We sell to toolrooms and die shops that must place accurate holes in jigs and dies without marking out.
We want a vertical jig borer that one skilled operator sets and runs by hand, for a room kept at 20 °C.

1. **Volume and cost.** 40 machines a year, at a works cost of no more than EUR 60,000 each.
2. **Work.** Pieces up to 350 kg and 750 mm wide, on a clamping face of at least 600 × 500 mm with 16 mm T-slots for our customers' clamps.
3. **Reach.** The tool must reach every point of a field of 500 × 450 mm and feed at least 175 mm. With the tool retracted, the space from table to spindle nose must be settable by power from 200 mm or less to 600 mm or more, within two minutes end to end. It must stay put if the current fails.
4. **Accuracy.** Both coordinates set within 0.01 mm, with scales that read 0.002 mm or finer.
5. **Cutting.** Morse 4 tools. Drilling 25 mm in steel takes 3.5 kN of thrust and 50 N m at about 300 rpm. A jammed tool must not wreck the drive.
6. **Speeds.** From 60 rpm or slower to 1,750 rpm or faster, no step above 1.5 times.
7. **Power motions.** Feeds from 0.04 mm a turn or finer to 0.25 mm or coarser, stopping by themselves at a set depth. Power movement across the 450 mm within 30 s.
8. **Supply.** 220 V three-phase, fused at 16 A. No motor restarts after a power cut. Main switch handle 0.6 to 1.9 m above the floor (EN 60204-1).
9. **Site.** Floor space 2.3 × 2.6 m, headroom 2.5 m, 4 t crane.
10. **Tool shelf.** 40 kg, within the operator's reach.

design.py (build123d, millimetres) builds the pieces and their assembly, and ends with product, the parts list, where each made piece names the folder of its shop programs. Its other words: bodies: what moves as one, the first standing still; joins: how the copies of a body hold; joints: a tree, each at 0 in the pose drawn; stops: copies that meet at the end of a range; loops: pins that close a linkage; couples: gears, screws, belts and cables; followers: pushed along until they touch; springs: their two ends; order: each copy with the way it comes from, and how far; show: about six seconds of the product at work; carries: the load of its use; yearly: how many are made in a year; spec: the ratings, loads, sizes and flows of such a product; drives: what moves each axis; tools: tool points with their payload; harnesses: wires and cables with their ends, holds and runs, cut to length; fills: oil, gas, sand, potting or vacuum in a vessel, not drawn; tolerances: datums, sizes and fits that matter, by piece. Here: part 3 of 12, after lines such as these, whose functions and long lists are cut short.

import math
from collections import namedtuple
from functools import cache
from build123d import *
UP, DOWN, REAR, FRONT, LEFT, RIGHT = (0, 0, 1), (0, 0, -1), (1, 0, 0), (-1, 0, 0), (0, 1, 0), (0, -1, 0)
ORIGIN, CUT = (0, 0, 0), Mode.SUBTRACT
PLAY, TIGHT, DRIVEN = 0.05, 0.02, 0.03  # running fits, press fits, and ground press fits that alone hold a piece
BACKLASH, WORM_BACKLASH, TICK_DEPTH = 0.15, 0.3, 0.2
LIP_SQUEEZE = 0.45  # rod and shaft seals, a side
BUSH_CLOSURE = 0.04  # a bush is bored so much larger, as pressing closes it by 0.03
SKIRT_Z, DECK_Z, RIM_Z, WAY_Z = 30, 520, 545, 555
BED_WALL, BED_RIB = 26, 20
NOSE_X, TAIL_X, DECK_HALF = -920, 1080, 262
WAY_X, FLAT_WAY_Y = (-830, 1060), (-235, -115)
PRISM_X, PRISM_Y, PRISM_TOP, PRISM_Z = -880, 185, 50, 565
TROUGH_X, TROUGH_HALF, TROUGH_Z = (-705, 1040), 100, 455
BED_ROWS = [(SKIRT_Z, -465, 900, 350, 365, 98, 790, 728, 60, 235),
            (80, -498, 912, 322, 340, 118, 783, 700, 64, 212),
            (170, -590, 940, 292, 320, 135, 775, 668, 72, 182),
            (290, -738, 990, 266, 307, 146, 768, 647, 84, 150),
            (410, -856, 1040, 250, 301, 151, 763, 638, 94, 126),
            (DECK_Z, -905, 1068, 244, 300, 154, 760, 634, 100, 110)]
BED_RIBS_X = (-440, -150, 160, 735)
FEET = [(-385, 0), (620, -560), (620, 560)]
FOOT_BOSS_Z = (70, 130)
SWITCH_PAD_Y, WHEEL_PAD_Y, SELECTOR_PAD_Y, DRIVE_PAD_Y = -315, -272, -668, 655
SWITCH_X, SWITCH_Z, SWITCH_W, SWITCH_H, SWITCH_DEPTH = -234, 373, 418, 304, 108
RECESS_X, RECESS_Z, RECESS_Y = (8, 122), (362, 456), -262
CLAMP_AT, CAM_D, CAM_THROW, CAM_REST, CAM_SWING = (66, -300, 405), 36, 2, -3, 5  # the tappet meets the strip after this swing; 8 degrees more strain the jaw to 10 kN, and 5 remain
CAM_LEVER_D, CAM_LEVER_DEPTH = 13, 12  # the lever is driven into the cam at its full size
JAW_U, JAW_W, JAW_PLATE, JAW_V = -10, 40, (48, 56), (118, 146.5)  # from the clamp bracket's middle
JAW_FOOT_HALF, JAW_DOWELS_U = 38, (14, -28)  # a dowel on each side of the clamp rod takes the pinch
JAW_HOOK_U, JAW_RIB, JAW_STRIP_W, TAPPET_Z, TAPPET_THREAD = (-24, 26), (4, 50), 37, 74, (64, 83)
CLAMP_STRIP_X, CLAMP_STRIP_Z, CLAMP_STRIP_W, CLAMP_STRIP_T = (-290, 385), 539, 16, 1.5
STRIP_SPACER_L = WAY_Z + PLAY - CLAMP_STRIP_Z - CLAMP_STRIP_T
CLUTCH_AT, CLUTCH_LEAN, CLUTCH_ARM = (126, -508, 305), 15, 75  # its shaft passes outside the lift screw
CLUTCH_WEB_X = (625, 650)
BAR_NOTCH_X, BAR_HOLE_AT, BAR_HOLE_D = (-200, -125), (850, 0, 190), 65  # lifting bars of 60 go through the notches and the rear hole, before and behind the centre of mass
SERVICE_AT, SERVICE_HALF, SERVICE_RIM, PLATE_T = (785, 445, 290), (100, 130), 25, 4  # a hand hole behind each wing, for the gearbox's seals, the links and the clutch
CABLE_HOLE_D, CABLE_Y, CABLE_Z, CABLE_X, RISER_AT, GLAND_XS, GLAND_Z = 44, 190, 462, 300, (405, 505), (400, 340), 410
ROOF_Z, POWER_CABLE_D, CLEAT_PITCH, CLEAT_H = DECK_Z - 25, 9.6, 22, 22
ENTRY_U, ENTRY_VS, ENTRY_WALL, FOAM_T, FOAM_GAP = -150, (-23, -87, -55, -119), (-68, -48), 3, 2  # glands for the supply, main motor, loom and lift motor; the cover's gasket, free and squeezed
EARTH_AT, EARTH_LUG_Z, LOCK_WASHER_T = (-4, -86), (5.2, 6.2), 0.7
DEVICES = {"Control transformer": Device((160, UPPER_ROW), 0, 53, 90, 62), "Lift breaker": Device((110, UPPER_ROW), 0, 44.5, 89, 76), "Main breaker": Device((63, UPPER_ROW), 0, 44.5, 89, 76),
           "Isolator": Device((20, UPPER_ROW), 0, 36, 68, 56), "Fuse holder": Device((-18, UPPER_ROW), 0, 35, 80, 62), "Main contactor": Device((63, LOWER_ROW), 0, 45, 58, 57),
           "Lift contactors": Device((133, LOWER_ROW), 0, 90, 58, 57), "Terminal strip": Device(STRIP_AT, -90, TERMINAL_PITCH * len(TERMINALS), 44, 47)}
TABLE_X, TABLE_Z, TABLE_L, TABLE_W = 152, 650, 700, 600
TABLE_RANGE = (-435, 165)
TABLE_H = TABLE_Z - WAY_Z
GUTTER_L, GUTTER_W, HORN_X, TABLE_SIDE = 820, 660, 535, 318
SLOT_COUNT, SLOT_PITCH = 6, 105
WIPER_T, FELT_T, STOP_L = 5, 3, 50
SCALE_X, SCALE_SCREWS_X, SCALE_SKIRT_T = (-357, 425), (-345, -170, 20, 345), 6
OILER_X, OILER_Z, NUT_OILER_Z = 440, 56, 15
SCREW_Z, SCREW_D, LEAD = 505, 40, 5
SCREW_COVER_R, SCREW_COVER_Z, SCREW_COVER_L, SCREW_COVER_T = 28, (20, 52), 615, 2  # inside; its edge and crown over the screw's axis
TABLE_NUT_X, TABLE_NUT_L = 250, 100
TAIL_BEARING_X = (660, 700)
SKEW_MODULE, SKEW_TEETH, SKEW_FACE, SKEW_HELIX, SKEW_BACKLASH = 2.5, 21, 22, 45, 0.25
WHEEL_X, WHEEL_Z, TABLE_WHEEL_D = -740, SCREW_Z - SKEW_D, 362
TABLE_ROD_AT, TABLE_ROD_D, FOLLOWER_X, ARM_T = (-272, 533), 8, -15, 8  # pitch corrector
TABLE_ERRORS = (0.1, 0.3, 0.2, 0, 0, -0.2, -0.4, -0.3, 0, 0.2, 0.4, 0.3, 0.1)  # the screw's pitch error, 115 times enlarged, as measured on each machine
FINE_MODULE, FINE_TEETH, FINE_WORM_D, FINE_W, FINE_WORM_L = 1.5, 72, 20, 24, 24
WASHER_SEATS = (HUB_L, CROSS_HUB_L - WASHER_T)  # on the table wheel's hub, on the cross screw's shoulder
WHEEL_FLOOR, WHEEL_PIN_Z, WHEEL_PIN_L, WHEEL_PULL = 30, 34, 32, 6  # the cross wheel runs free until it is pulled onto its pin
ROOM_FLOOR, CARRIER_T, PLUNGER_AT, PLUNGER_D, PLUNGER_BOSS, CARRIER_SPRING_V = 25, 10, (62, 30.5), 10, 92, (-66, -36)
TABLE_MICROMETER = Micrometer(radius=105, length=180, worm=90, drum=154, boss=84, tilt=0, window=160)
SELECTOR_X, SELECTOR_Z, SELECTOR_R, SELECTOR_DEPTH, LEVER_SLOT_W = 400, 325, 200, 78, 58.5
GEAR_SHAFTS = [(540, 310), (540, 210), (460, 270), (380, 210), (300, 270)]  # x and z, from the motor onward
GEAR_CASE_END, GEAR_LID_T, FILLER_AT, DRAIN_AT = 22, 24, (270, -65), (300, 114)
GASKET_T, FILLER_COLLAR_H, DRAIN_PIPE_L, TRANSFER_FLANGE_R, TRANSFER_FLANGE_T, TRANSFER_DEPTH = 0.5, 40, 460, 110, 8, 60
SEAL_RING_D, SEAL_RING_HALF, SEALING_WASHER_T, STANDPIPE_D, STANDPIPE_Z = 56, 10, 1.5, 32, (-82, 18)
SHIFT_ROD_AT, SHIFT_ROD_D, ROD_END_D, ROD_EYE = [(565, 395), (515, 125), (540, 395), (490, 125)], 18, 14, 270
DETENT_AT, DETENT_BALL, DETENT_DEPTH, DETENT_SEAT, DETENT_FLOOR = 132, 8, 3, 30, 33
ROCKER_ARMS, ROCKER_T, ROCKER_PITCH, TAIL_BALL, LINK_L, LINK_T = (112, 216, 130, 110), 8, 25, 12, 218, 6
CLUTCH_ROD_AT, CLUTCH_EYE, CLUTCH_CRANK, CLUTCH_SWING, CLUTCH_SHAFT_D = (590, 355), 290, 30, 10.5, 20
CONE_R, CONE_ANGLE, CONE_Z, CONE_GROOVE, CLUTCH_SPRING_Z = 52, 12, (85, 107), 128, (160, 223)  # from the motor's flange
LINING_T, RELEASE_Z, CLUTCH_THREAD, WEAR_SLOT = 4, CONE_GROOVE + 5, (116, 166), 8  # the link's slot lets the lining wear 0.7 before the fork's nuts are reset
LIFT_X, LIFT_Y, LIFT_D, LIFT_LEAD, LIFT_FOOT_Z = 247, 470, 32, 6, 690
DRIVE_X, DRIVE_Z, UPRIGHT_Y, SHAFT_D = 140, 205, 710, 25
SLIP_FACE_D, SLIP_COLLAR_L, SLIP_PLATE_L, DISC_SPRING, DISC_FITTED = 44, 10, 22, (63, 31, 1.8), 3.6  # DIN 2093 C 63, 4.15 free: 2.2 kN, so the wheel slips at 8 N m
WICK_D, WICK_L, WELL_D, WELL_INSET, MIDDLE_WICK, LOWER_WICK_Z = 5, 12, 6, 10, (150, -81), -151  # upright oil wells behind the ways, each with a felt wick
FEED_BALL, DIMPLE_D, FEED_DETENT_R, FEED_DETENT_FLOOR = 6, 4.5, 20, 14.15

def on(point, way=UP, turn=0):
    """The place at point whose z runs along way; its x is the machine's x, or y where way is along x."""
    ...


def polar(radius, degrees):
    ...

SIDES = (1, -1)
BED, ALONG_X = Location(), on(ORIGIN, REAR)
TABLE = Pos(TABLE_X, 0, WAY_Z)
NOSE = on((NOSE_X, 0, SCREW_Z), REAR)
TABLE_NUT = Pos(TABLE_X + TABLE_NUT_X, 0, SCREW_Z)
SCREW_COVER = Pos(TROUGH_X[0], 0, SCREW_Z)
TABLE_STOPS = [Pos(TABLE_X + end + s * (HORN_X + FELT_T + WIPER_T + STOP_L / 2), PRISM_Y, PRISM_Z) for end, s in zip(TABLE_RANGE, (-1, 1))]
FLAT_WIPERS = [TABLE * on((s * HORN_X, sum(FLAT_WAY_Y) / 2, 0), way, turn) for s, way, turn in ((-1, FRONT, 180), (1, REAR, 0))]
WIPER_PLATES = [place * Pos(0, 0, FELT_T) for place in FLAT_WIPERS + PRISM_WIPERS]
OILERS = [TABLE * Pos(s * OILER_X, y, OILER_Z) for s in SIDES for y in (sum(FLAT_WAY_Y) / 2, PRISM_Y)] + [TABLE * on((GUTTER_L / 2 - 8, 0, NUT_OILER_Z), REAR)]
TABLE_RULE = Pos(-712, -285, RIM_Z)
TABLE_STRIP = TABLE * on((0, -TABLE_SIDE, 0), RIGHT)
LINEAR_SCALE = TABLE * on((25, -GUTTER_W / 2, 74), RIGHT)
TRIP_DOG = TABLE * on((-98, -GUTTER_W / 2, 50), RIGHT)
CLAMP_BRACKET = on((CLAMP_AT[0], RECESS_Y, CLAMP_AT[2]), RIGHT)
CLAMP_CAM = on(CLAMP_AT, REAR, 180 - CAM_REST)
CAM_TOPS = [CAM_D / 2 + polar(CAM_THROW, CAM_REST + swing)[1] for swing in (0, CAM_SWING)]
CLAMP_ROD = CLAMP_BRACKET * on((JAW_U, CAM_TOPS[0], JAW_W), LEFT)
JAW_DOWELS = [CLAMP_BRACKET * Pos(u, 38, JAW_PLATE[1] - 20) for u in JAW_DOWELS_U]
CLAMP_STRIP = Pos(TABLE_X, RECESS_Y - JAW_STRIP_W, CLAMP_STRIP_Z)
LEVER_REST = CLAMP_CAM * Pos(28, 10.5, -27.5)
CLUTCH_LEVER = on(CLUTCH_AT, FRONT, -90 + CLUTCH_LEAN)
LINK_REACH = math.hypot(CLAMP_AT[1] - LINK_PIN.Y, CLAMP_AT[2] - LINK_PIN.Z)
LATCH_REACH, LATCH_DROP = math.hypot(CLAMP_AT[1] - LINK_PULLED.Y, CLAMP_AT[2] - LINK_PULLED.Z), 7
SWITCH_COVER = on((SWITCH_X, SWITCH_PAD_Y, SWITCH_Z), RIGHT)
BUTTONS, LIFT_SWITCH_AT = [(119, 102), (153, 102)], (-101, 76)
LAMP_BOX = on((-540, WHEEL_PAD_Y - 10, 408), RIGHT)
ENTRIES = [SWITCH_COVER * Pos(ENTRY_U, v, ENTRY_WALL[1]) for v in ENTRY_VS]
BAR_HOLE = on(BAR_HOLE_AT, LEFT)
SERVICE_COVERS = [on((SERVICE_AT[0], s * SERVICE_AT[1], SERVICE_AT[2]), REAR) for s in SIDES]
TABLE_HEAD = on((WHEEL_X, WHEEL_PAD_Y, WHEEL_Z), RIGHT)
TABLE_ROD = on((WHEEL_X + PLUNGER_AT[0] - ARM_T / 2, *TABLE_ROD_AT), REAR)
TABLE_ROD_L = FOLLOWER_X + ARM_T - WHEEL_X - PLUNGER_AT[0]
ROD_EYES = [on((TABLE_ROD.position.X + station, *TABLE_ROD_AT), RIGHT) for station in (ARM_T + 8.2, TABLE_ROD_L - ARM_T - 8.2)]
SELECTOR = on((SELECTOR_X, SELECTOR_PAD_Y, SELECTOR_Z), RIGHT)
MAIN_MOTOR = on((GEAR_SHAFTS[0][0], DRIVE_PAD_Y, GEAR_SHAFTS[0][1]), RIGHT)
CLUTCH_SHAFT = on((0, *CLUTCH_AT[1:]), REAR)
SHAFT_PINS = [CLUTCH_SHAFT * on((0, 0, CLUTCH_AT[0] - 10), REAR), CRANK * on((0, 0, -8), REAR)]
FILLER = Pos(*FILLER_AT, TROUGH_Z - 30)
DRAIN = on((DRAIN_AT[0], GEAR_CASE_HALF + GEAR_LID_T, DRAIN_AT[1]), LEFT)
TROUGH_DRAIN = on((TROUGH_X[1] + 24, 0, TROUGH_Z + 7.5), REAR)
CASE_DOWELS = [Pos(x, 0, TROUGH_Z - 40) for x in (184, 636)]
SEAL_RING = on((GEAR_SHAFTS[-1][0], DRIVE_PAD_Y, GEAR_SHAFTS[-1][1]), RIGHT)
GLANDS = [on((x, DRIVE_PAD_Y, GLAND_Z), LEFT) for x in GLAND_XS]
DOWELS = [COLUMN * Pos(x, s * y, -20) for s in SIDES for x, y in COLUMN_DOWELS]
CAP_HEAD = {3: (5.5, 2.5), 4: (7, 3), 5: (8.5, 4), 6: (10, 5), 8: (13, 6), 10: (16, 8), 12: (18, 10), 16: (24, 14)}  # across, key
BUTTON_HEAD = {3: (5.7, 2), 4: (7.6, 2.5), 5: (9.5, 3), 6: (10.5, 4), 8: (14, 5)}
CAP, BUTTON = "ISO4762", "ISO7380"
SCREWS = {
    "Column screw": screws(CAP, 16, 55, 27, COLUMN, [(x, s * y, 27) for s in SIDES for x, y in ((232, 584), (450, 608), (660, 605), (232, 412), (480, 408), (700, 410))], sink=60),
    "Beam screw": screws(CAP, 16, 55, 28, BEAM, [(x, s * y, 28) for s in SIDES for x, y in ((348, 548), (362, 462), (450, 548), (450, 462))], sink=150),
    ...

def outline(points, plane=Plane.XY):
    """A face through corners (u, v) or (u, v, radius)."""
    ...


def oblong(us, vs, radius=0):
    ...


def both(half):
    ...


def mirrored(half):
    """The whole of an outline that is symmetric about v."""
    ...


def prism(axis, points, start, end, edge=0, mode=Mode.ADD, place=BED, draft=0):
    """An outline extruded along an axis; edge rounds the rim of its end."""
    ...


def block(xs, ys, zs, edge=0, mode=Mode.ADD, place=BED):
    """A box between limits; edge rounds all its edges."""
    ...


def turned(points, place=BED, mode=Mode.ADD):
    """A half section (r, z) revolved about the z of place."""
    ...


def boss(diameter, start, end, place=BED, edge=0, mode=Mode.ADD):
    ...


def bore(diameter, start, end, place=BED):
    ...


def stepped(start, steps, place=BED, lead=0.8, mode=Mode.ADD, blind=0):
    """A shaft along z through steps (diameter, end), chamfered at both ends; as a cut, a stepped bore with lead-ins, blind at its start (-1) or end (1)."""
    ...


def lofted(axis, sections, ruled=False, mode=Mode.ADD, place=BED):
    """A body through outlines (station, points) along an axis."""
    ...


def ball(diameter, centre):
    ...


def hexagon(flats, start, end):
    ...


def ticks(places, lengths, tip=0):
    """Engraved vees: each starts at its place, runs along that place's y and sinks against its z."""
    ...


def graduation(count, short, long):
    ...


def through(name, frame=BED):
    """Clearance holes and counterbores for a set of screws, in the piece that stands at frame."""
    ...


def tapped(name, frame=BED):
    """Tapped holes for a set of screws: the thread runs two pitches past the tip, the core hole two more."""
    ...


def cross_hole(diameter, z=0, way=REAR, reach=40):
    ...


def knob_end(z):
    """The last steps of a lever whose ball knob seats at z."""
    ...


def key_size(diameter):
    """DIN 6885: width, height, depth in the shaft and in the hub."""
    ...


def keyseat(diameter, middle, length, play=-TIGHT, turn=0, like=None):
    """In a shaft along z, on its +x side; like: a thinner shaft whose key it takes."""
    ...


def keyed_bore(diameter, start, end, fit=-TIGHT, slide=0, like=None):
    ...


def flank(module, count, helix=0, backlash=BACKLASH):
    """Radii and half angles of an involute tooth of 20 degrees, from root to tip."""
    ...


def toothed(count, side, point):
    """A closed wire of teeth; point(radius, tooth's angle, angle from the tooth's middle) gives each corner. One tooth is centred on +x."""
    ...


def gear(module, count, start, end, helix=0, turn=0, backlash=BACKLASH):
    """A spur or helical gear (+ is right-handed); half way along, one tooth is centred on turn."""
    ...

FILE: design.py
def mitre_teeth(module, count, face, skin=3):
    """The origin is the apex of the pitch cone; skin is how far the front face lies behind the toe's pitch point."""
    r, slant, seam = module * count / 2, math.sqrt(0.5), Rot(0, 0, 180 / count)
    cone, toe = r / slant, r - face * slant

    def on_back_cone(radius, angle, off):
        """A point of the equivalent spur gear, carried along its ray to the plane z = 1."""
        out, high = r + (radius - cone) * slant, r - (radius - cone) * slant
        return Vector(*polar(out / high, angle + off / slant), 1)

    side = flank(module, count / slant, backlash=0.25)
    add(Solid.make_loft([toothed(count, side, lambda *p, z=z: on_back_cone(*p) * z) for z in (toe - 3, r + 4)], ruled=True))
    turned([(0, toe + skin), (toe - skin, toe + skin), (toe + 4, toe - 4), (0, toe - 4)], seam, CUT)
    turned([(r + 6, r - 6), (r + 20, r + 6), (r - 6, r + 6)], seam, CUT)
    return toe + skin


def worm(module, starts, diameter, middle, length, backlash=WORM_BACKLASH):
    """A right-handed worm along z; at middle, a gap lies on its -x side."""
    lead, root, tip = math.pi * module * starts, diameter / 2 - 1.25 * module, diameter / 2 + module
    half = lambda r: math.pi * module / 4 + backlash / 2 + (r - diameter / 2) * math.tan(math.radians(20))
    section = outline([(root, -half(root)), (tip + 0.2, -half(tip + 0.2)), (tip + 0.2, half(tip + 0.2)), (root, half(root))], Plane.XZ)
    groove = Solid.sweep(section, Edge.make_helix(lead, lead / 2, diameter / 2), is_frenet=True)
    turns = math.ceil(length / lead + 1)
    with BuildPart() as feature:
        boss(2 * tip, middle - length / 2, middle + length / 2, Rot(0, 0, 50))
        for start in range(starts):
            for k in range(-turns, turns):
                add(Pos(0, 0, middle + k * lead / 2) * Rot(0, 0, 180 * (k + 1) + 360 * start / starts) * groove, mode=CUT, clean=False)
    add(feature.part)


# ---------------------------------------------------------------- standard parts

@cache
def make_screw(standard, d, length):
    across_head, key = (CAP_HEAD if standard == CAP else BUTTON_HEAD)[d]
    r, high, tip = across_head / 2, d if standard == CAP else 0.55 * d, min(0.12 * d, 0.6)
    head = [(r, 0.9 * d), (r - 0.1 * d, d)] if standard == CAP else [(r, 0.1 * d), (0.85 * r, 0.3 * d), (0.45 * r, high)]
    with BuildPart() as screw:
        turned([(0, -length), (d / 2 - tip, -length), (d / 2, tip - length), (d / 2, 0), (r, 0), *head, (0, high)])
        with BuildSketch(Plane.XY.offset(high)):
            RegularPolygon(key / 2, 6, major_radius=False)
        extrude(amount=-0.55 * high, mode=CUT)
    return screw.part


BEARING_SIZES = {"6204": (20, 47, 14), "6205": (25, 52, 15), "6008": (40, 68, 15), "6009": (45, 75, 16), "7205": (25, 52, 15), "7007": (35, 62, 14), "7008": (40, 68, 15), "51206": (30, 52, 16)}


def make_bearing_ring(number, inner):
    """Of a thrust bearing, the inner ring is the shaft's washer."""
    d, outside, width = BEARING_SIZES[number]
    split = d + 0.32 * (outside - d)
    with BuildPart() as ring:
        if number.startswith("51"):
            turned(oblong((d / 2, outside / 2 - 0.5), (width - 5, width)) if inner else oblong((d / 2 + 1, outside / 2), (0, width - 5)))
        else:
            turned(oblong((d / 2, split / 2) if inner else (split / 2 + 0.2, outside / 2), (0, width)))
    return ring.part


def make_needle_bearing(d, outside, width):
    with BuildPart() as needles:
        stepped(0, [(outside, width)], lead=0.3)
        stepped(0, [(d, width)], lead=0.3, mode=CUT)
    return needles.part


LOCKNUTS = {25: (38, 9), 30: (45, 9), 35: (52, 9), 40: (58, 11), 45: (65, 11)}  # KMK5 to KMK9: a set screw presses a threaded insert onto the shaft


def make_locknut(d):
    outside, width = LOCKNUTS[d]
    with BuildPart() as nut:
        turned([(d / 2, 0), (d / 2 + 3.5, 0), (outside / 2, 2), (outside / 2, width), (d / 2, width)])
        with PolarLocations(outside / 2, 4):
            Box(4, 5, 3 * width, mode=CUT)
        lock = Rot(0, 0, 45) * on((outside / 2, 0, width / 2 + 1), REAR)
        bore(5, -1, 1, lock)
        prism("z", [polar(1.45, 60 * k) for k in range(6)], -3, 0, mode=CUT, place=lock)
    return nut.part


def make_key(diameter, length):
    """It lies along z, its floor on x = 0."""
    width, height, _, _ = key_size(diameter)
    with BuildPart() as key:
        with BuildSketch(Plane.YZ):
            SlotOverall(length, width, rotation=90)
        extrude(amount=height)
    return key.part


def make_dowel(d, length):
    with BuildPart() as pin:
        stepped(0, [(d, length)], lead=d / 10)
    return pin.part


def make_spring_pin(d, length):
    with BuildPart() as pin:
        stepped(0, [(d + 4 * TIGHT, length)], lead=d / 10)
        bore(0.6 * d, 0, length)
        block((0, d), both(d / 20), (0, length), mode=CUT)
    return pin.part


def make_ball(diameter):
    with BuildPart() as sphere:
        Sphere(diameter / 2)
    return sphere.part


def make_disc_spring():
    """As it is fitted; its rim stands on z = 0."""
    outside, inside, thickness = DISC_SPRING
    with BuildPart() as disc:
        turned([(outside / 2, 0), (outside / 2, thickness), (inside / 2 + 1, DISC_FITTED), (inside / 2, DISC_FITTED), (inside / 2, DISC_FITTED - thickness), (outside / 2 - 1, 0)])
    return disc.part


def make_dome_nut():
    with BuildPart() as nut:
        with BuildSketch():
            RegularPolygon(12, 6, major_radius=False)
        extrude(amount=12.8)
        boss(22.8, 12.8, 32, edge=11)
        bore(16, 0, 19.2)
    return nut.part


def make_hex_nut(d=6, flats=10, height=5.2):
    with BuildPart() as nut:
        hexagon(flats, 0, height)
        bore(d, 0, height)
    return nut.part

def make_lock_washer():
    with BuildPart() as washer:  # DIN 6798 A 6.4, pressed flat
        boss(11, 0, LOCK_WASHER_T)
        bore(6.4, 0, LOCK_WASHER_T)
    return washer.part


def make_ball_knob(diameter=32, thread=8):
    """DIN 319; the origin is the middle of its flat."""
    with BuildPart() as knob:
        ball(diameter, (0, 0, 0.44 * diameter))
        block(both(diameter), both(diameter), (-diameter, 0), mode=CUT)
        bore(thread, 0, 1.75 * thread)
    return knob.part


def make_spacer(length, bore_d=SHAFT_D + 0.1, outside=32):
    with BuildPart() as spacer:
        turned(oblong((bore_d / 2, outside / 2), (0, length)))
    return spacer.part


def make_bush(length, bore_d, outside):
    with BuildPart() as bush:
        stepped(0, [(outside + 2 * TIGHT, length)], lead=0.6)
        stepped(0, [(bore_d + BUSH_CLOSURE, length)], lead=0.6, mode=CUT)
    return bush.part


def make_circlip(d=25, groove=23.9):
    """DIN 471."""
    r = d / 2
    with BuildPart() as clip:
        boss(d + 5, 0, 1.2, Pos(-0.6, 0))
        prism("z", oblong((r - 1.5, r + 3.9), both(5), 2), 0, 1.2)
        bore(groove, 0, 1.2)
        block((0, d), both(0.8), (0, 1.2), mode=CUT)
        for s in SIDES:
            bore(2, 0, 1.2, Pos(r + 1.7, s * 2.9))
    return clip.part


def make_seal(d, outside, width):
    """Its lip looks toward z = 0, and is drawn as it stands before the shaft spreads it."""
    lip = d / 2 - LIP_SQUEEZE
    with BuildPart() as seal:
        turned([(lip, 0.5), (d / 2 + 1.2, 0.5), (d / 2 + 1.8, width - 2), (outside / 2 - 1.2, width - 2), (outside / 2 - 1.2, 0), (outside / 2, 0), (outside / 2, width), (d / 2 + 0.6, width), (lip, 2)])
    return seal.part


Coil = namedtuple("Coil", "wire outer active free fitted")
BALL_SEAT = SHIFT_ROD_D / 2 - DETENT_DEPTH + DETENT_BALL / math.sqrt(2)
DETENT_SPRING = Coil(1.1, 7.8, 7, 23.5, 18.5)
FEED_DETENT_SPRING, FEED_BALL_SEAT = Coil(0.8, 5.8, 6, 14, 10), math.sqrt(FEED_BALL ** 2 - DIMPLE_D ** 2) / 2
CLUTCH_SPRING = Coil(4.5, 40, 7, 104, CLUTCH_SPRING_Z[1] - CLUTCH_SPRING_Z[0])  # 550 N: the lined cone carries 36 N m at a friction of 0.25
CARRIER_SPRING = Coil(0.9, 9.5, 10, 40, CARRIER_SPRING_V[1] - CARRIER_SPRING_V[0])
FOLLOWER_SPRING = Coil(0.6, 5.7, 12, 27, 20)
WHEEL_SPRING = Coil(2.5, 45, 2.5, 32, WASHER_SEATS[1] - WHEEL_FLOOR)  # 22 N, 34 with the wheel pulled
FOLLOWER_SEAT = TABLE_ROD * on((-12, -8 - FOLLOWER_SPRING.fitted, TABLE_ROD_L - ARM_T / 2), LEFT)


def make_spring(coil):
    return make_spacer(coil.fitted, coil.outer - 2 * coil.wire, coil.outer)


# ---------------------------------------------------------------- bed and table

GLAND_WELL, GLAND_BOSS = (oblong((ENTRY_U - r, ENTRY_U + r), (min(ENTRY_VS) - r, max(ENTRY_VS) + r), r) for r in (20, 34))  # its floor shuts the switchgear off from the hollow bed


def bed_plan(row, inset=0):
    z, nose, tail, end_half, half, front, rear, outer, front_r, rear_r = row
    side = [(nose + 1.4 * inset, inset - end_half, 55 - inset), (front + inset, inset - half, 28 + inset), (front + inset, inset - outer, front_r - inset),
            (rear - inset, inset - outer, rear_r - inset), (rear - inset, inset - half, 28 + inset), (tail - inset, inset - end_half, 55 - inset)]
    return z, side + [(x, -y, r) for x, y, r in side[::-1]]


def prism_way(base_z, lift=0):
    """The section of the prism way, about its middle, down to base_z."""
    return mirrored([(PRISM_TOP / 2 + PRISM_Z - base_z, base_z), (PRISM_TOP / 2 - lift, PRISM_Z + lift)])


def screw_cover_section(foot, wall=0):
    radius = SCREW_COVER_R + wall
    return mirrored([(radius, foot), (radius, SCREW_COVER_Z[1] + wall, radius)])


def selector_outline(inset=0):
    r = SELECTOR_R - inset
    return [(-r, inset - 100, 12), (185 - inset, inset - 100, 12), (185 - inset, r, 110 - inset), (-r, r, r)]


def lever_slot(low, high):
    ends = [Vector(polar(r, 180 - angle)) + Vector(polar(8, 180 - angle + side)) for angle, side, radii in ((low, 90, (150, 240)), (high, -90, (240, 150))) for r in radii]
    return [(p.X, p.Y) for p in ends]


def service_outline(inset=0):
    return oblong(*(both(half - inset) for half in SERVICE_HALF), 20)


@cache
def bed_casting():
    roof, output = ROOF_Z, GEAR_SHAFTS[-1]
    with BuildPart() as core:
        lofted("z", [(SKIRT_Z - 5, bed_plan(BED_ROWS[0], BED_WALL)[1])] + [bed_plan(row, BED_WALL) for row in BED_ROWS[1:]], ruled=True)
        block((NOSE_X, TAIL_X), both(800), (roof, WAY_Z), mode=CUT)
        block((NOSE_X, TAIL_X), both(TROUGH_HALF + 22), (TROUGH_Z - 22, WAY_Z), mode=CUT)
        block((170, 655), both(100), (TROUGH_Z - 30, WAY_Z), mode=CUT)
        block((WHEEL_X - 60, WHEEL_X + 85), (-400, 70), (0, WAY_Z), mode=CUT)
        block((WHEEL_X - 70, WHEEL_X + 90), (-215, -150), (ROOF_Z - 50, ROOF_Z))
        for x in BED_RIBS_X:
            block((x - BED_RIB / 2, x + BED_RIB / 2), both(380 if x < 0 else 290), (60, WAY_Z), mode=CUT)
        for s in SIDES:
            block((60, 830), (s * 290, s * 310), (60, WAY_Z), mode=CUT)
            block((60, 830), (s * 300, s * 800), (roof - 22, WAY_Z), mode=CUT)
        block((200, 690), (DRIVE_PAD_Y - 38, 800), (165, 450), mode=CUT)
        block((RECESS_X[0] - 20, 170), (-400, RECESS_Y + 24), (RECESS_Z[0] - 20, WAY_Z), mode=CUT)
        prism("x", oblong((CLUTCH_AT[1] - 25, CLUTCH_AT[1] + 25), (CLUTCH_AT[2] - 25, WAY_Z), 24), *CLUTCH_WEB_X, mode=CUT)
        for s in SIDES:
            bore(BAR_HOLE_D + 44, s * 240, s * 400, BAR_HOLE)
        for x, y in FEET:
            prism("z", oblong((x - 150, x + 40), both(45), 30) if y == 0 else oblong((x - 45, x + 170), sorted((y * 0.92, y * 1.4)), 30), *FOOT_BOSS_Z, mode=CUT)
    with BuildPart() as bed:
        lofted("z", [bed_plan(row) for row in BED_ROWS])
        prism("z", oblong((NOSE_X, TAIL_X), both(DECK_HALF), 24), RIM_Z, 488, edge=14)
        # pads for the nose cover, micrometer head, lamp box, switch cover, selector and drive
        boss(146, 0, 150, NOSE)
        boss(2 * TABLE_MICROMETER.radius + 6, -60, 0, TABLE_HEAD)
        with BuildPart():  # the pad blends into the wall
            turned([(0, -40), (140, -40), (140, -32), (TABLE_MICROMETER.radius + 3, -18, 20), (TABLE_MICROMETER.radius + 3, 0), (0, 0)], TABLE_HEAD)
            prism("y", [(-690, 285), (-810, 410), (-850, 500), (-590, 500), (-590, 285)], WHEEL_PAD_Y, 0, mode=Mode.INTERSECT)
        prism("z", oblong(both(40), both(62), 8), -25, 0, place=LAMP_BOX)
        prism("z", oblong(both(SWITCH_W / 2), both(SWITCH_H / 2), 58), -46, 0, place=SWITCH_COVER)
        prism("z", selector_outline(), -75, 0, place=SELECTOR * Pos(0, -5.5, 0))
        prism("y", oblong((215, 675), (180, 440), 30), DRIVE_PAD_Y - 50, DRIVE_PAD_Y)
        block((60, 690), (DRIVE_PAD_Y, 800), (172, 450), mode=CUT)
        boss(44, -30, 0, CLUTCH_LEVER)
        for place in SERVICE_COVERS:
            prism("z", service_outline(), -42, 0, place=place)
        add(core.part, mode=CUT)
        # ways, oil gutters, screw trough and the hump over the gears
        block(WAY_X, FLAT_WAY_Y, (RIM_Z - 5, WAY_Z))
        prism("z", oblong((NOSE_X + 6, WAY_X[0] - 6), FLAT_WAY_Y, 8), RIM_Z - 5, WAY_Z - 3)
        prism("x", prism_way(RIM_Z), PRISM_X, WAY_X[1], place=Pos(0, PRISM_Y, 0))
        for s in SIDES:
            prism("z", oblong((NOSE_X + 20, TAIL_X - 20), sorted((s * 238, s * 250)), 6), RIM_Z - 9, WAY_Z, mode=CUT)
        prism("x", mirrored([(112, RIM_Z - 5), (112, RIM_Z + 1), (72, RIM_Z + 1, 40), (36, SCREW_Z + 78, 62)]), NOSE_X, TROUGH_X[0])
        prism("z", oblong(TROUGH_X, both(TROUGH_HALF), 25), PRISM_Z + 40, TROUGH_Z, edge=15, mode=CUT)
        prism("x", screw_cover_section(TROUGH_Z - SCREW_Z - 2), -2, 36, place=SCREW_COVER)
        prism("x", mirrored([(42, TROUGH_Z - SCREW_Z - 2), (42, SCREW_COVER_Z[0] - 4, 10)]), -2, 36, place=SCREW_COVER)
        boss(115, -5, 5, Pos(850, 0, TROUGH_Z), edge=3)
        boss(48, -5, FILLER_COLLAR_H, Pos(*FILLER_AT, TROUGH_Z), edge=3)  # keeps the trough's dirt out of the gearbox
        boss(36, -20, 0, TROUGH_DRAIN)
        block(TAIL_BEARING_X, both(TROUGH_HALF + 5), (TROUGH_Z - 5, SCREW_Z + 32))
        prism("x", oblong((45, 80), (TROUGH_Z, TROUGH_Z + 30)), *TAIL_BEARING_X, mode=CUT)  # lets the trough drain to the rear
        prism("y", oblong(RECESS_X, RECESS_Z, 10), RECESS_Y, -345, mode=CUT)
        prism("z", oblong((JAW_HOOK_U[0] - 4, JAW_HOOK_U[1] + 4), (0, JAW_V[1]), 4), JAW_W - 14, 60, mode=CUT, place=CLAMP_BRACKET)  # room behind the clamp jaw
        prism("y", oblong(BAR_NOTCH_X, (0, SKIRT_Z + 32), 12), -400, 400, mode=CUT)
        # cored windows in the ribs and behind the covers, and ways for the cables
        prism("x", oblong(both(150), (170, 360), 60), BED_RIBS_X[0] - 15, BED_RIBS_X[-1] + 15, mode=CUT)
        prism("y", oblong((255, 630), (150, 415), 30), -315, 315, mode=CUT)
        block((440, 620), both(315), (0, 190), mode=CUT)
        prism("z", GLAND_BOSS, ENTRY_WALL[0], -20, place=SWITCH_COVER)
        prism("z", GLAND_WELL, ENTRY_WALL[1] + 3, 0, mode=CUT, place=SWITCH_COVER)
        for place in SERVICE_COVERS:
            prism("z", service_outline(SERVICE_RIM), -60, 0, mode=CUT, place=place)
        bore(BAR_HOLE_D, *both(400), BAR_HOLE)
        prism("z", oblong((76, 175), (-62, 56), 10), -90, 0, mode=CUT, place=SELECTOR)
        bore(52, -50, 0, on((output[0], DRIVE_PAD_Y, output[1]), LEFT))
        bore(CABLE_HOLE_D, -315, 315, on((CABLE_X, 0, CABLE_Z - 13), LEFT))
        bore(38, 0, DRAIN_PIPE_L, DRAIN)
        for s in SIDES:
            bore(64, roof - 30, DECK_Z, Pos(LIFT_X, s * LIFT_Y))
            bore(CABLE_HOLE_D, roof - 30, DECK_Z, Pos(RISER_AT[0], s * RISER_AT[1]))
            bore(CABLE_HOLE_D, BED_RIBS_X[1] - 15, BED_RIBS_X[2] + 15, on((0, s * CABLE_Y, CABLE_Z), REAR))
    return bed.part


def make_bed():
    with BuildPart() as bed:
        add(bed_casting())
        bore(32, TAIL_BEARING_X[0] - NOSE_X, TAIL_BEARING_X[1] - NOSE_X, NOSE)
        bore(90, 0, WHEEL_X + 20 - NOSE_X, NOSE)
        bore(SCREW_D + 6, 0, TROUGH_X[0] + 36 - NOSE_X, NOSE)
        bore(84, WHEEL_PAD_Y - 24, 0, TABLE_HEAD)
        bore(180, 0, 5, MAIN_MOTOR)  # IEC 100 B5 spigot
        bore(174, 0, 70, MAIN_MOTOR)
        bore(20, -35, 0, SELECTOR)
        bore(CLUTCH_SHAFT_D, CLUTCH_AT[0], CLUTCH_WEB_X[1], CLUTCH_SHAFT)
        bore(28, 0, 30 + FILLER_COLLAR_H, FILLER)
        turned([(0, -40), (7.25, -40), (7.25, -12), (8, -12), (8, 0), (0, 0)], TROUGH_DRAIN, CUT)
        bore(SEAL_RING_D, 0, SEAL_RING_HALF + 1, SEAL_RING)
        for place in CASE_DOWELS:
            bore(8, 10, 23, place)
        bore(6, 0, FOLLOWER_SPRING.fitted, FOLLOWER_SEAT)
        bore(20, -70, 0, LAMP_BOX)
        for foot in FEET:
            bore(30, *FOOT_BOSS_Z, Pos(*foot))
        for place in DOWELS:
            bore(12, -3, 20, place)
        for place in ROD_EYES:
            bore(8, -19, 0, place)
        for place in GLANDS:
            turned([(0, -60), (9.25, -60), (9.25, -15), (10, -15), (10, 0), (0, 0)], place, CUT)
        for name in ("Column screw", "Nose cover screw", "Screw cover screw", "Table stop screw", "Table rule screw", "Clamp bracket screw", "Switch cover screw",
                     "Lamp box screw", "Panel screw", "Cleat screw", "Table housing screw", "Selector screw", "Main motor screw", "Drive case screw", "Gear case screw", "Service cover screw"):
            tapped(name)
        for place in ENTRIES:
            turned([(0, ENTRY_WALL[0] - ENTRY_WALL[1]), (10, ENTRY_WALL[0] - ENTRY_WALL[1]), (10, 0), (14, 0), (14, 3), (0, 3)], place, CUT)
    return bed.part


def make_service_cover():
    with BuildPart() as cover:
        prism("z", service_outline(), 0, PLATE_T)
        through("Service cover screw", SERVICE_COVERS[0])
    return cover.part


def make_levelling_screw():
    with BuildPart() as screw:
        turned([(0, 0), (39, 0), (40, 1), (40, 7), (24, 12), (24, 28), (15, 28), (15, FOOT_BOSS_Z[1] - 2), (13, FOOT_BOSS_Z[1]), (0, FOOT_BOSS_Z[1])])
        for way in (REAR, LEFT):
            cross_hole(10, 20, way)  # for a tommy bar
    return screw.part


@cache
def table_casting():
    rim, gutter = TABLE_H - 8, TABLE_H - 32
    with BuildPart() as table:
        prism("z", oblong(both(GUTTER_L / 2), both(GUTTER_W / 2), 36), 42, rim, edge=3)
        prism("z", oblong(both(GUTTER_L / 2 - 6), both(TABLE_SIDE), 12), PLAY, 42)
        for middle in (sum(FLAT_WAY_Y) / 2, PRISM_Y):
            prism("y", mirrored([(HORN_X, PLAY), (HORN_X, 36, 5), (GUTTER_L / 2 - 8, 72)]), middle - 64, middle + 64)
        prism("y", mirrored([(HORN_X - 6, 30), (HORN_X - 6, 35, 2), (GUTTER_L / 2 - 8, 64)]), FLAT_WAY_Y[1], PRISM_Y - 60)  # chip aprons
        prism("z", oblong(both(GUTTER_L / 2 - 9), both(GUTTER_W / 2 - 9), 28), TABLE_H, gutter, edge=7, mode=CUT)
        block(both(TABLE_L / 2), both(TABLE_W / 2), (gutter, TABLE_H))
        # tunnel for the screw cover, and cored pockets
        prism("x", oblong(both(85), (-30, 30), 22), -GUTTER_L / 2, TABLE_NUT_X - TABLE_NUT_L / 2 - 2, mode=CUT)
        for xs in ((-380, -135), (-115, 115), (135, 380)):
            for s in SIDES:
                prism("z", oblong(xs, sorted((s * 250, s * 290)), 12), 0, 36, edge=8, mode=CUT)
    return table.part


T_SLOT = mirrored([(14, TABLE_H - 27), (14, TABLE_H - 16), (8, TABLE_H - 16), (8, TABLE_H)])  # T-slot 16
SLOT_YS = [(k - (SLOT_COUNT - 1) / 2) * SLOT_PITCH for k in range(SLOT_COUNT)]
TABLE_VEE = [(PRISM_Y + y, z + PLAY - WAY_Z) for y, z in prism_way(WAY_Z - 1, lift=3)]
OIL_GROOVE = oblong(both(OILER_X + 4), (sum(FLAT_WAY_Y) / 2 - 3, sum(FLAT_WAY_Y) / 2 + 3), 3)


def make_table():
    with BuildPart() as table:
        add(table_casting())
        for y in SLOT_YS:
            prism("x", T_SLOT, *both(TABLE_L / 2), mode=CUT, place=Pos(0, y, 0))
        prism("x", TABLE_VEE, *both(HORN_X), mode=CUT)
        prism("z", OIL_GROOVE, 0, 2, mode=CUT)
        for place, depth in zip(OILERS, [OILER_Z] * 4 + [GUTTER_L / 2 - TABLE_NUT_X]):
            turned([(0, -depth), (2.5, -depth), (2.5, -11), (4, -11), (4, 0), (7, 0), (7, 12), (0, 12)], TABLE.inverse() * place, CUT)
        bore(6, 0, NUT_OILER_Z + 4, Pos(TABLE_NUT_X, 0))
        for name in ("Table nut screw", "Wiper screw", "Table strip screw", "Linear scale screw", "Trip dog screw", "Index screw", "Clamp strip screw"):
            tapped(name, TABLE)
    return table.part


def make_wiper(on_prism, felt=False):
    thickness, gap = (FELT_T, 0) if felt else (WIPER_T, 0.5)
    with BuildPart() as wiper:
        prism("z", mirrored([(62, gap), (62, 34, 12)]), 0, thickness)
        if on_prism:
            prism("z", prism_way(WAY_Z - 1), 0, thickness, mode=CUT, place=Pos(0, 1.5 * gap - WAY_Z, 0))
        through("Wiper screw", FLAT_WIPERS[0] if felt else WIPER_PLATES[0])
    return wiper.part


def make_oiler():
    with BuildPart() as oiler:
        stepped(-9, [(8, 0), (10, 1.5)], lead=0.4)
        ball(4, (0, 0, 0.2))
    return oiler.part


def make_wick():
    with BuildPart() as wick:
        boss(WICK_D + 0.2, 0, WICK_L)
    return wick.part


def make_table_stop():
    with BuildPart() as stop:
        prism("z", oblong(both(STOP_L / 2), both(PRISM_TOP / 2 - 1), 5), 0, 20, edge=3)
        through("Table stop screw", TABLE_STOPS[0])
    return stop.part


def make_table_nut():
    top = WAY_Z + PLAY - SCREW_Z
    with BuildPart() as nut:
        prism("x", mirrored([(32, -30), (32, 30), (66, 30), (66, top)]), *both(TABLE_NUT_L / 2))
        bore(SCREW_D, *both(TABLE_NUT_L / 2), ALONG_X)
        bore(6, 0, top)
        through("Table nut screw", TABLE_NUT)
    return nut.part


SKEW_AT = WHEEL_X - NOSE_X
LONG_SPACER_L = TABLE_MICROMETER.drum - TABLE_MICROMETER.worm - FINE_W / 2
NOSE_COVER_L, NOSE_FLANGE_T = LONG_SPACER_L + 30, 14
PRELOAD_GAP = 0.02  # the inner spacer is ground so much shorter than the cover's shoulders: 1.3 kN on the two angular-contact bearings, back to back
SCREW_SPACER_L = SKEW_AT - SKEW_FACE / 2 - NOSE_COVER_L
TABLE_THREAD = (SKEW_AT + 70, TAIL_BEARING_X[0] - 15 - NOSE_X)


def make_table_screw():  # Tr 40 x 5; the long lathe takes its thread drawn plain
    with BuildPart() as screw:
        stepped(-DRUM_SPACER_L - 10, [(SHAFT_D, SKEW_AT + SKEW_FACE / 2), (SCREW_D, TABLE_THREAD[1]), (SHAFT_D - PLAY, TAIL_BEARING_X[1] + 3 - NOSE_X)])
        keyseat(SHAFT_D, SKEW_AT, 20)
    return screw.part


def make_skew_gear():
    with BuildPart() as wheel:
        gear(SKEW_MODULE, SKEW_TEETH, *both(SKEW_FACE / 2), helix=SKEW_HELIX, backlash=SKEW_BACKLASH)
        keyed_bore(SHAFT_D, *both(SKEW_FACE / 2))
    return wheel.part


def make_tail_bush():
    return make_bush(TAIL_BEARING_X[1] - TAIL_BEARING_X[0], SHAFT_D, 32)


def make_nose_cover():
    with BuildPart() as cover:
        boss(146, 0, -NOSE_FLANGE_T, edge=5)
        stepped(-2, [(90 - PLAY, NOSE_COVER_L)], lead=1.5)
        stepped(-NOSE_FLANGE_T, [(52, 15), (45, NOSE_COVER_L - 15), (52, NOSE_COVER_L)], mode=CUT)
        through("Nose cover screw", NOSE)
    return cover.part


def make_nose_cap():
    with BuildPart() as cap:
        turned([(0, -48), (31, -48, 7), (31, -14), (26 + 2 * TIGHT, -14), (26 + 2 * TIGHT, -4), (25, -3), (22, -3), (22, -40), (0, -40)])
    return cap.part


def make_screw_cover():
    with BuildPart() as cover:
        prism("x", screw_cover_section(SCREW_COVER_Z[0], SCREW_COVER_T), 1, SCREW_COVER_L)
        prism("x", screw_cover_section(0), 0, SCREW_COVER_L + 1, mode=CUT)
        through("Screw cover screw", SCREW_COVER)
    return cover.part


TABLE_RULE_TICKS, TABLE_RULE_ZERO = graduation((TABLE_RANGE[1] - TABLE_RANGE[0]) // LEAD + 1, 8, 18), 20


def make_table_rule():
    with BuildPart() as rule:
        block((0, 640), (0, 33), (0, 3))
        ticks([Pos(TABLE_RULE_ZERO + LEAD * k, 0, 3) for k in range(len(TABLE_RULE_TICKS))], TABLE_RULE_TICKS)
        through("Table rule screw", TABLE_RULE)
    return rule.part


def make_table_strip():
    half = 390
    edge = [(2 * half * k / (len(TABLE_ERRORS) - 1) - half, error - 2) for k, error in enumerate(TABLE_ERRORS)]
    with BuildPart() as strip:
        prism("z", [*edge, (half, 41, 2), (-half, 41, 2)], 0, 3)
        through("Table strip screw", TABLE_STRIP)
    return strip.part


def make_corrector_shaft():
    with BuildPart() as rod:
        stepped(0, [(TABLE_ROD_D - PLAY, TABLE_ROD_L)], lead=0.5)
        for station in (ARM_T / 2, TABLE_ROD_L - ARM_T / 2):
            cross_hole(4, station, LEFT)
    return rod.part


def make_corrector_eye():
    seat = TABLE_ROD_AT[0] + DECK_HALF
    with BuildPart() as eye:
        stepped(seat - 8, [(8 + 2 * TIGHT, seat), (16, 8)], lead=0.5)
        cross_hole(TABLE_ROD_D)
    return eye.part


FOLLOWER_TIP = (-TABLE_SIDE - 1.5 - TABLE_ROD_AT[0], WAY_Z - 2 - TABLE_ROD_AT[1])
FOLLOWER_ARM = [(-8, 8, 4), (-16, -2, 6), (FOLLOWER_TIP[0] + 3, -2, 4), (FOLLOWER_TIP[0] + 3, FOLLOWER_TIP[1], 3), (FOLLOWER_TIP[0] - 3, FOLLOWER_TIP[1], 3), (FOLLOWER_TIP[0] - 3, -8, 8)]
PLUNGER_ARM = [(-6, 8, 8), (-37, 3, 3), (-37, -3, 1), (-20, -3, 10), (-8, -8, 8)]


def make_corrector_arm(arm):
    with BuildPart() as lever:
        prism("z", [(8, -8, 6), (8, 8, 6), *arm], 0, ARM_T)
        bore(TABLE_ROD_D, 0, ARM_T)
        cross_hole(4, ARM_T / 2, LEFT)
    return lever.part


def make_linear_scale():
    with BuildPart() as scale_bar:
        prism("x", [(-33, 0), (17, 0), (17, 10, 2), (-17, 10, 2), (-17, SCALE_SKIRT_T), (-33, SCALE_SKIRT_T)], *SCALE_X)  # the reading head runs 1 under its skirt
        for x in (-225, -55, 95):
            bore(5, 3, SCALE_SKIRT_T, Pos(x, -24))
        through("Trip dog screw", LINEAR_SCALE)
        for x in SCALE_SCREWS_X:  # slots, as it grows more than the table
            prism("z", oblong((x - 4, x + 4), both(2.5), 2.5), 0, 10, mode=CUT)
            prism("z", oblong((x - 5.5, x + 5.5), both(4), 4), 8, 10, mode=CUT)
    return scale_bar.part


def make_scale_reader():
    with BuildPart() as reader:
        prism("z", oblong((-20, 64), (106, 135), 3), 56, 70)
        block((10, 50), (130, 158), (64, 70))
        prism("z", oblong((-4, 86), (153, 190), 2), 62, 72)
        boss(10, 0, 9, on((64, 124, 63), REAR))  # socket for the readout's cable
        bore(6.5, 3, 9, on((64, 124, 63), REAR))
        through("Reader screw", CLAMP_BRACKET)
    return reader.part


TRIP_PIN = on((-26, -30, 14), REAR)


def make_trip_dog():
    with BuildPart() as dog:
        prism("z", [(-9, -44, 3), (9, -44, 3), (6.5, 7, 2), (-6.5, 7, 2)], SCALE_SKIRT_T, 20)
        bore(8, 0, 48, TRIP_PIN)
        through("Trip dog screw", TRIP_DOG)
    return dog.part


def make_clamp_bracket():
    pivot = RECESS_Y - CLAMP_AT[1]
    with BuildPart() as bracket:
        prism("z", oblong(both(55), (-40, 49), 8), 0, 10)
        prism("z", mirrored([(16, 26, 7), (16, -22, 2), (28, -22, 2), (28, 26, 7), (JAW_FOOT_HALF, 26, 2), (JAW_FOOT_HALF, 49, 2)]), 10, JAW_PLATE[0])
        for us in ((-28, -16), (16, 28)):
            prism("z", oblong(us, (-22, 14), 2), 10, pivot + 36)
        cross_hole(10, pivot)
        bore(8, -1, 56, CLAMP_BRACKET.inverse() * LEVER_REST)
        bore(10, 0, 40, CLAMP_BRACKET.inverse() * CLAMP_ROD)
        for place in JAW_DOWELS:
            bore(8, -2, 20, CLAMP_BRACKET.inverse() * place)
        through("Clamp bracket screw", CLAMP_BRACKET)
        through("Adjusting lug screw", CLAMP_BRACKET)
        tapped("Trip arm screw", CLAMP_BRACKET)
    return bracket.part


JAW_SLOT = (CLAMP_STRIP_Z - CLAMP_AT[2] - 1 + PLAY, CLAMP_STRIP_Z - CLAMP_AT[2] + CLAMP_STRIP_T + PLAY)
JAW_THROAT = JAW_STRIP_W + CLAMP_STRIP_W / 2 + 0.5


def make_clamp_jaw():
    """It carries the scale's reading head; its top hooks over the clamp strip, and a rib keeps it straight."""
    (front, rear), (under, top), (rib, foot) = JAW_HOOK_U, JAW_V, JAW_RIB
    with BuildPart() as jaw:
        prism("z", [(-JAW_FOOT_HALF, 28, 3), (JAW_FOOT_HALF, 28, 3), (64, 100, 10), (64, 130, 4), (rear, 130, 6), (rear, top, 2), (front, top, 2), (front, 59, 10), (-JAW_FOOT_HALF, 47, 3)], *JAW_PLATE)
        prism("z", [(front, under, 2), (rib, under, 6), (rib, foot, 2), (rear, foot, 2), (rear, top, 2), (front, top, 2)], JAW_W - 10, JAW_PLATE[0])
        block(JAW_HOOK_U, JAW_SLOT, (0, JAW_THROAT), mode=CUT)
        bore(10, under - 2, JAW_SLOT[0], on((JAW_U, 0, JAW_W), LEFT))
        for place in JAW_DOWELS:
            bore(8, 0, 20, CLAMP_BRACKET.inverse() * place)
        through("Trip arm screw", CLAMP_BRACKET)
        for place in SCREWS["Reader screw"].places:
            bore(4, -30, 0, CLAMP_BRACKET.inverse() * place)
    return jaw.part


def make_clamp_rod():
    start, end = TAPPET_THREAD
    with BuildPart() as rod:
        stepped(0, [(10 - PLAY, start - 2.5), (6.2, start), (8, end)], lead=0.5)
    return rod.part


def make_clamp_tappet():
    """It is screwed along the clamp rod to set the grip, and locked by a nut."""
    with BuildPart() as tappet:
        stepped(0, [(14, 24), (10 - PLAY, CLAMP_STRIP_Z - CLAMP_AT[2] - CAM_TOPS[1] - TAPPET_Z)], lead=0.5)
        stepped(0, [(8, 12), (6.75, 15)], lead=0.5, mode=CUT, blind=1)
        cross_hole(4, 20)
    return tappet.part


def make_clamp_strip():
    with BuildPart() as strip:
        prism("z", oblong((CLAMP_STRIP_X[0] - 10, CLAMP_STRIP_X[1] + 10), both(CLAMP_STRIP_W / 2), 3), 0, CLAMP_STRIP_T)
        through("Clamp strip screw", CLAMP_STRIP)
    return strip.part


def make_strip_spacer():
    return make_spacer(STRIP_SPACER_L, 6.6, 14)


def make_adjusting_lug():
    with BuildPart() as lug:
        prism("x", [(23, 10), (47, 10), (47, 42, 6), (82, 42, 6), (82, 66, 10), (-16, 66, 4), (-16, 56, 4), (23, 56, 6)], -53, -43)
        bore(8, -33, -16, CLAMP_BRACKET.inverse() * SCREWS["Reader adjusting screw"].places[0])
        tapped("Adjusting lug screw", CLAMP_BRACKET)
    return lug.part


TRIP_SLOPE = [(50, 118), (185, 102)]


def make_trip_arm():
    with BuildPart() as arm:
        prism("z", [(-9, 28, 4), (37, 28, 4), (35, 180, 9), (15, 180, 9)], JAW_PLATE[1], 118)
        block((-12, 40), (48, 185), (JAW_PLATE[1], 90), mode=CUT)
        prism("x", [*TRIP_SLOPE, (185, 120), (50, 120)], -12, 40, mode=CUT)
        through("Trip arm screw", CLAMP_BRACKET)
    return arm.part

def make_clamp_cam():
    with BuildPart() as cam:
        stepped(-15.9, [(CAM_D, 15.9)], Pos(CAM_THROW, 0, 0))
        bore(10 + PLAY, -16, 16)
        bore(8, 0, 22, ALONG_X)  # pilot
        bore(CAM_LEVER_D, -CAM_LEVER_DEPTH, 4, CLAMP_CAM.inverse() * TABLE_CLAMP_LEVER)
    return cam.part


def make_lever(length, diameter, thread, root=10):
    """A straight lever from its shoulder on z = 0 to the ball's seat."""
    with BuildPart() as lever:
        stepped(-root, [(thread, -2.5), (thread - 2, 0), (diameter, length), *knob_end(length)])
    return lever.part


def make_table_clamp_lever():
    with BuildPart() as lever:
        stepped(-CAM_LEVER_DEPTH, [(CAM_LEVER_D + DRIVEN, TABLE_CLAMP_L), *knob_end(TABLE_CLAMP_L)], lead=0.5)
    return lever.part


CLUTCH_STEM = on((196, 0, 13), REAR)


def make_clutch_lever():
    eye = [(24, 12, 12), (CLUTCH_ARM - 20, 11, 20), (CLUTCH_ARM, 15, 30), (CLUTCH_ARM + 20, 10.5, 20), (196, 9, 3)]
    with BuildPart() as lever:
        prism("z", [(-18, 18, 18), (12, 18, 18), *eye, *((u, -v, r) for u, v, r in eye[::-1]), (12, -18, 18), (-18, -18, 18)], 6, 20.4, edge=2)
        boss(36, 0.1, 6)
        bore(CLUTCH_SHAFT_D, 0, 21)
        bore(6, -25, 25, CLUTCH_LEVER.inverse() * SHAFT_PINS[0])
        bore(6, 6, 21, Pos(CLUTCH_ARM, 0, 0))
        turned([(0, -16), (3.375, -16), (3.375, -13), (4, -13), (4, 0), (0, 0)], CLUTCH_STEM, CUT)
    return lever.part


def make_clutch_stem():
    return make_lever(18, 10, 8)


def make_shoulder_screw(d, length, thread):
    """ISO 7379; the origin is the middle of its shoulder's seat."""
    with BuildPart() as screw:
        stepped(-1.5 * thread, [(thread, 0), (d - PLAY, length), (1.5 * d, length + 0.7 * d)], lead=0.5)
        with BuildSketch(Plane.XY.offset(length + 0.7 * d)):
            RegularPolygon(d / 4, 6, major_radius=False)
        extrude(amount=-0.4 * d, mode=CUT)
    return screw.part


def make_clutch_link():
    """It rides on the clamp pin. With the clutch out its notch drops over the pin, and the spindle stays free until the link is lifted."""
    end, top = LATCH_REACH + 11, -11 - LATCH_DROP
    with BuildPart() as link:
        prism("z", [(-11, -11, 11), (LINK_REACH - 16, -11, 10), (LINK_REACH - 2, top, 10), (end, top, 11), (end, 11, 11), (-11, 11, 11)], 0, LINK_T)
        bore(8, 0, LINK_T)
        prism("z", [(LINK_REACH - 5 - WEAR_SLOT, -5, 5), (LATCH_REACH - 5.4, -5), (LATCH_REACH - 5.4, -5 - LATCH_DROP, 5), (LATCH_REACH + 5.1, -5 - LATCH_DROP, 5), (LATCH_REACH + 5.1, 5.5, 5),
                    (LINK_REACH - 5 - WEAR_SLOT, 5.5, 5)], 0, LINK_T, mode=CUT)
    return link.part


@cache
def switch_cover_casting():
    face, (u, v) = SWITCH_DEPTH, LIFT_SWITCH_AT
    sector = [(u, v - 58, 20), (u + 58, v + 54, 12), (u - 58, v + 54, 12)]
    slot = oblong((BUTTONS[0][0] - 19, BUTTONS[1][0] + 19), (BUTTONS[0][1] - 19, BUTTONS[0][1] + 19), 19)
    with BuildPart() as room:
        prism("z", oblong(both(SWITCH_W / 2 - 7), both(SWITCH_H / 2 - 7), 51), 0, face - 7, edge=38)
        block((u - 66, u + 66), (v - 48, SWITCH_H), (face - 32, face), mode=CUT)
        block((BUTTONS[0][0] - 26, SWITCH_W), (BUTTONS[0][1] - 26, BUTTONS[0][1] + 26), (face - 20, face), mode=CUT)
        for place in SCREWS["Switch cover screw"].places:
            bore(26, -40, 80, SWITCH_COVER.inverse() * place)
    with BuildPart() as cover:
        prism("z", oblong(both(SWITCH_W / 2), both(SWITCH_H / 2), 58), 0, face, edge=45)
        prism("z", oblong((BUTTONS[0][0] - 27, BUTTONS[1][0] + 27), (BUTTONS[0][1] - 25, BUTTONS[0][1] + 27), 26), face - 30, face + 4, edge=3)  # hood round the buttons
        add(room.part, mode=CUT)
        prism("z", sector, face - 26, face + 1, mode=CUT)
        block((u - 44, u + 44), (v + 42, SWITCH_H), (face - 26, face), mode=CUT)
        prism("z", slot, face - 14, face + 5, mode=CUT)
        prism("z", oblong((-3, 43), (22, 82), 23), face - 10, face + 1, mode=CUT)  # reach hole for the isolator
    return cover.part


def make_switch_cover():
    with BuildPart() as cover:
        add(switch_cover_casting())
        with BuildPart(mode=CUT):  # the rim stands on the gasket, the bosses on the bed
            block(both(SWITCH_W), both(SWITCH_H), (0, FOAM_GAP))
            for place in SCREWS["Switch cover screw"].places:
                bore(26, -40, 0, SWITCH_COVER.inverse() * place)
        for centre in (*BUTTONS, LIFT_SWITCH_AT):
            bore(22.5, SWITCH_DEPTH - 40, SWITCH_DEPTH, Pos(*centre))  # 22 devices
        through("Switch cover screw", SWITCH_COVER)
    return cover.part


def make_switch_gasket():
    with BuildPart() as gasket:
        for inset, mode in ((0, Mode.ADD), (9, CUT)):
            prism("z", oblong(both(SWITCH_W / 2 - inset), both(SWITCH_H / 2 - inset), 58 - inset), 0, FOAM_T, mode=mode)
    return gasket.part


def make_isolator_seal():
    """It shuts the reach hole round the isolator's knob."""
    faces = SWITCH_DEPTH - 10, SWITCH_DEPTH - 7
    with BuildPart() as seal:
        prism("z", oblong((-13, 53), (12, 92), 30), *faces)
        bore(33.2, *faces, Pos(*DEVICES["Isolator"].at) * Pos(0, 7))
    return seal.part


def make_push_button():
    with BuildPart() as button:
        stepped(-45, [(20, -12), (22, 0), (29, 8), (21, 14)])
    return button.part


def make_device_nut():
    with BuildPart() as nut:
        hexagon(26, -4, 0)
        bore(22, -4, 0)
    return nut.part


def make_lift_switch():
    with BuildPart() as switch:
        stepped(-60, [(21, -12), (22, 0), (30, 4)])
        bore(8, -20, 4)
    return switch.part


def make_lift_switch_lever():
    with BuildPart() as lever:
        stepped(-19.9, [(8 - PLAY, 4.1), (24, 20)])
        turned([(0, 0), (5, 0), (4, 100), (6.5, 126, 4), (0, 126)], on((0, 0, 13), LEFT))
    return lever.part


def make_lamp_box():
    with BuildPart() as box:
        prism("z", oblong(both(37), both(59), 4), 0, 42, edge=2)
        boss(38, 42, 50, Pos(8, 22), edge=3)
        through("Lamp box screw", LAMP_BOX)
    return box.part
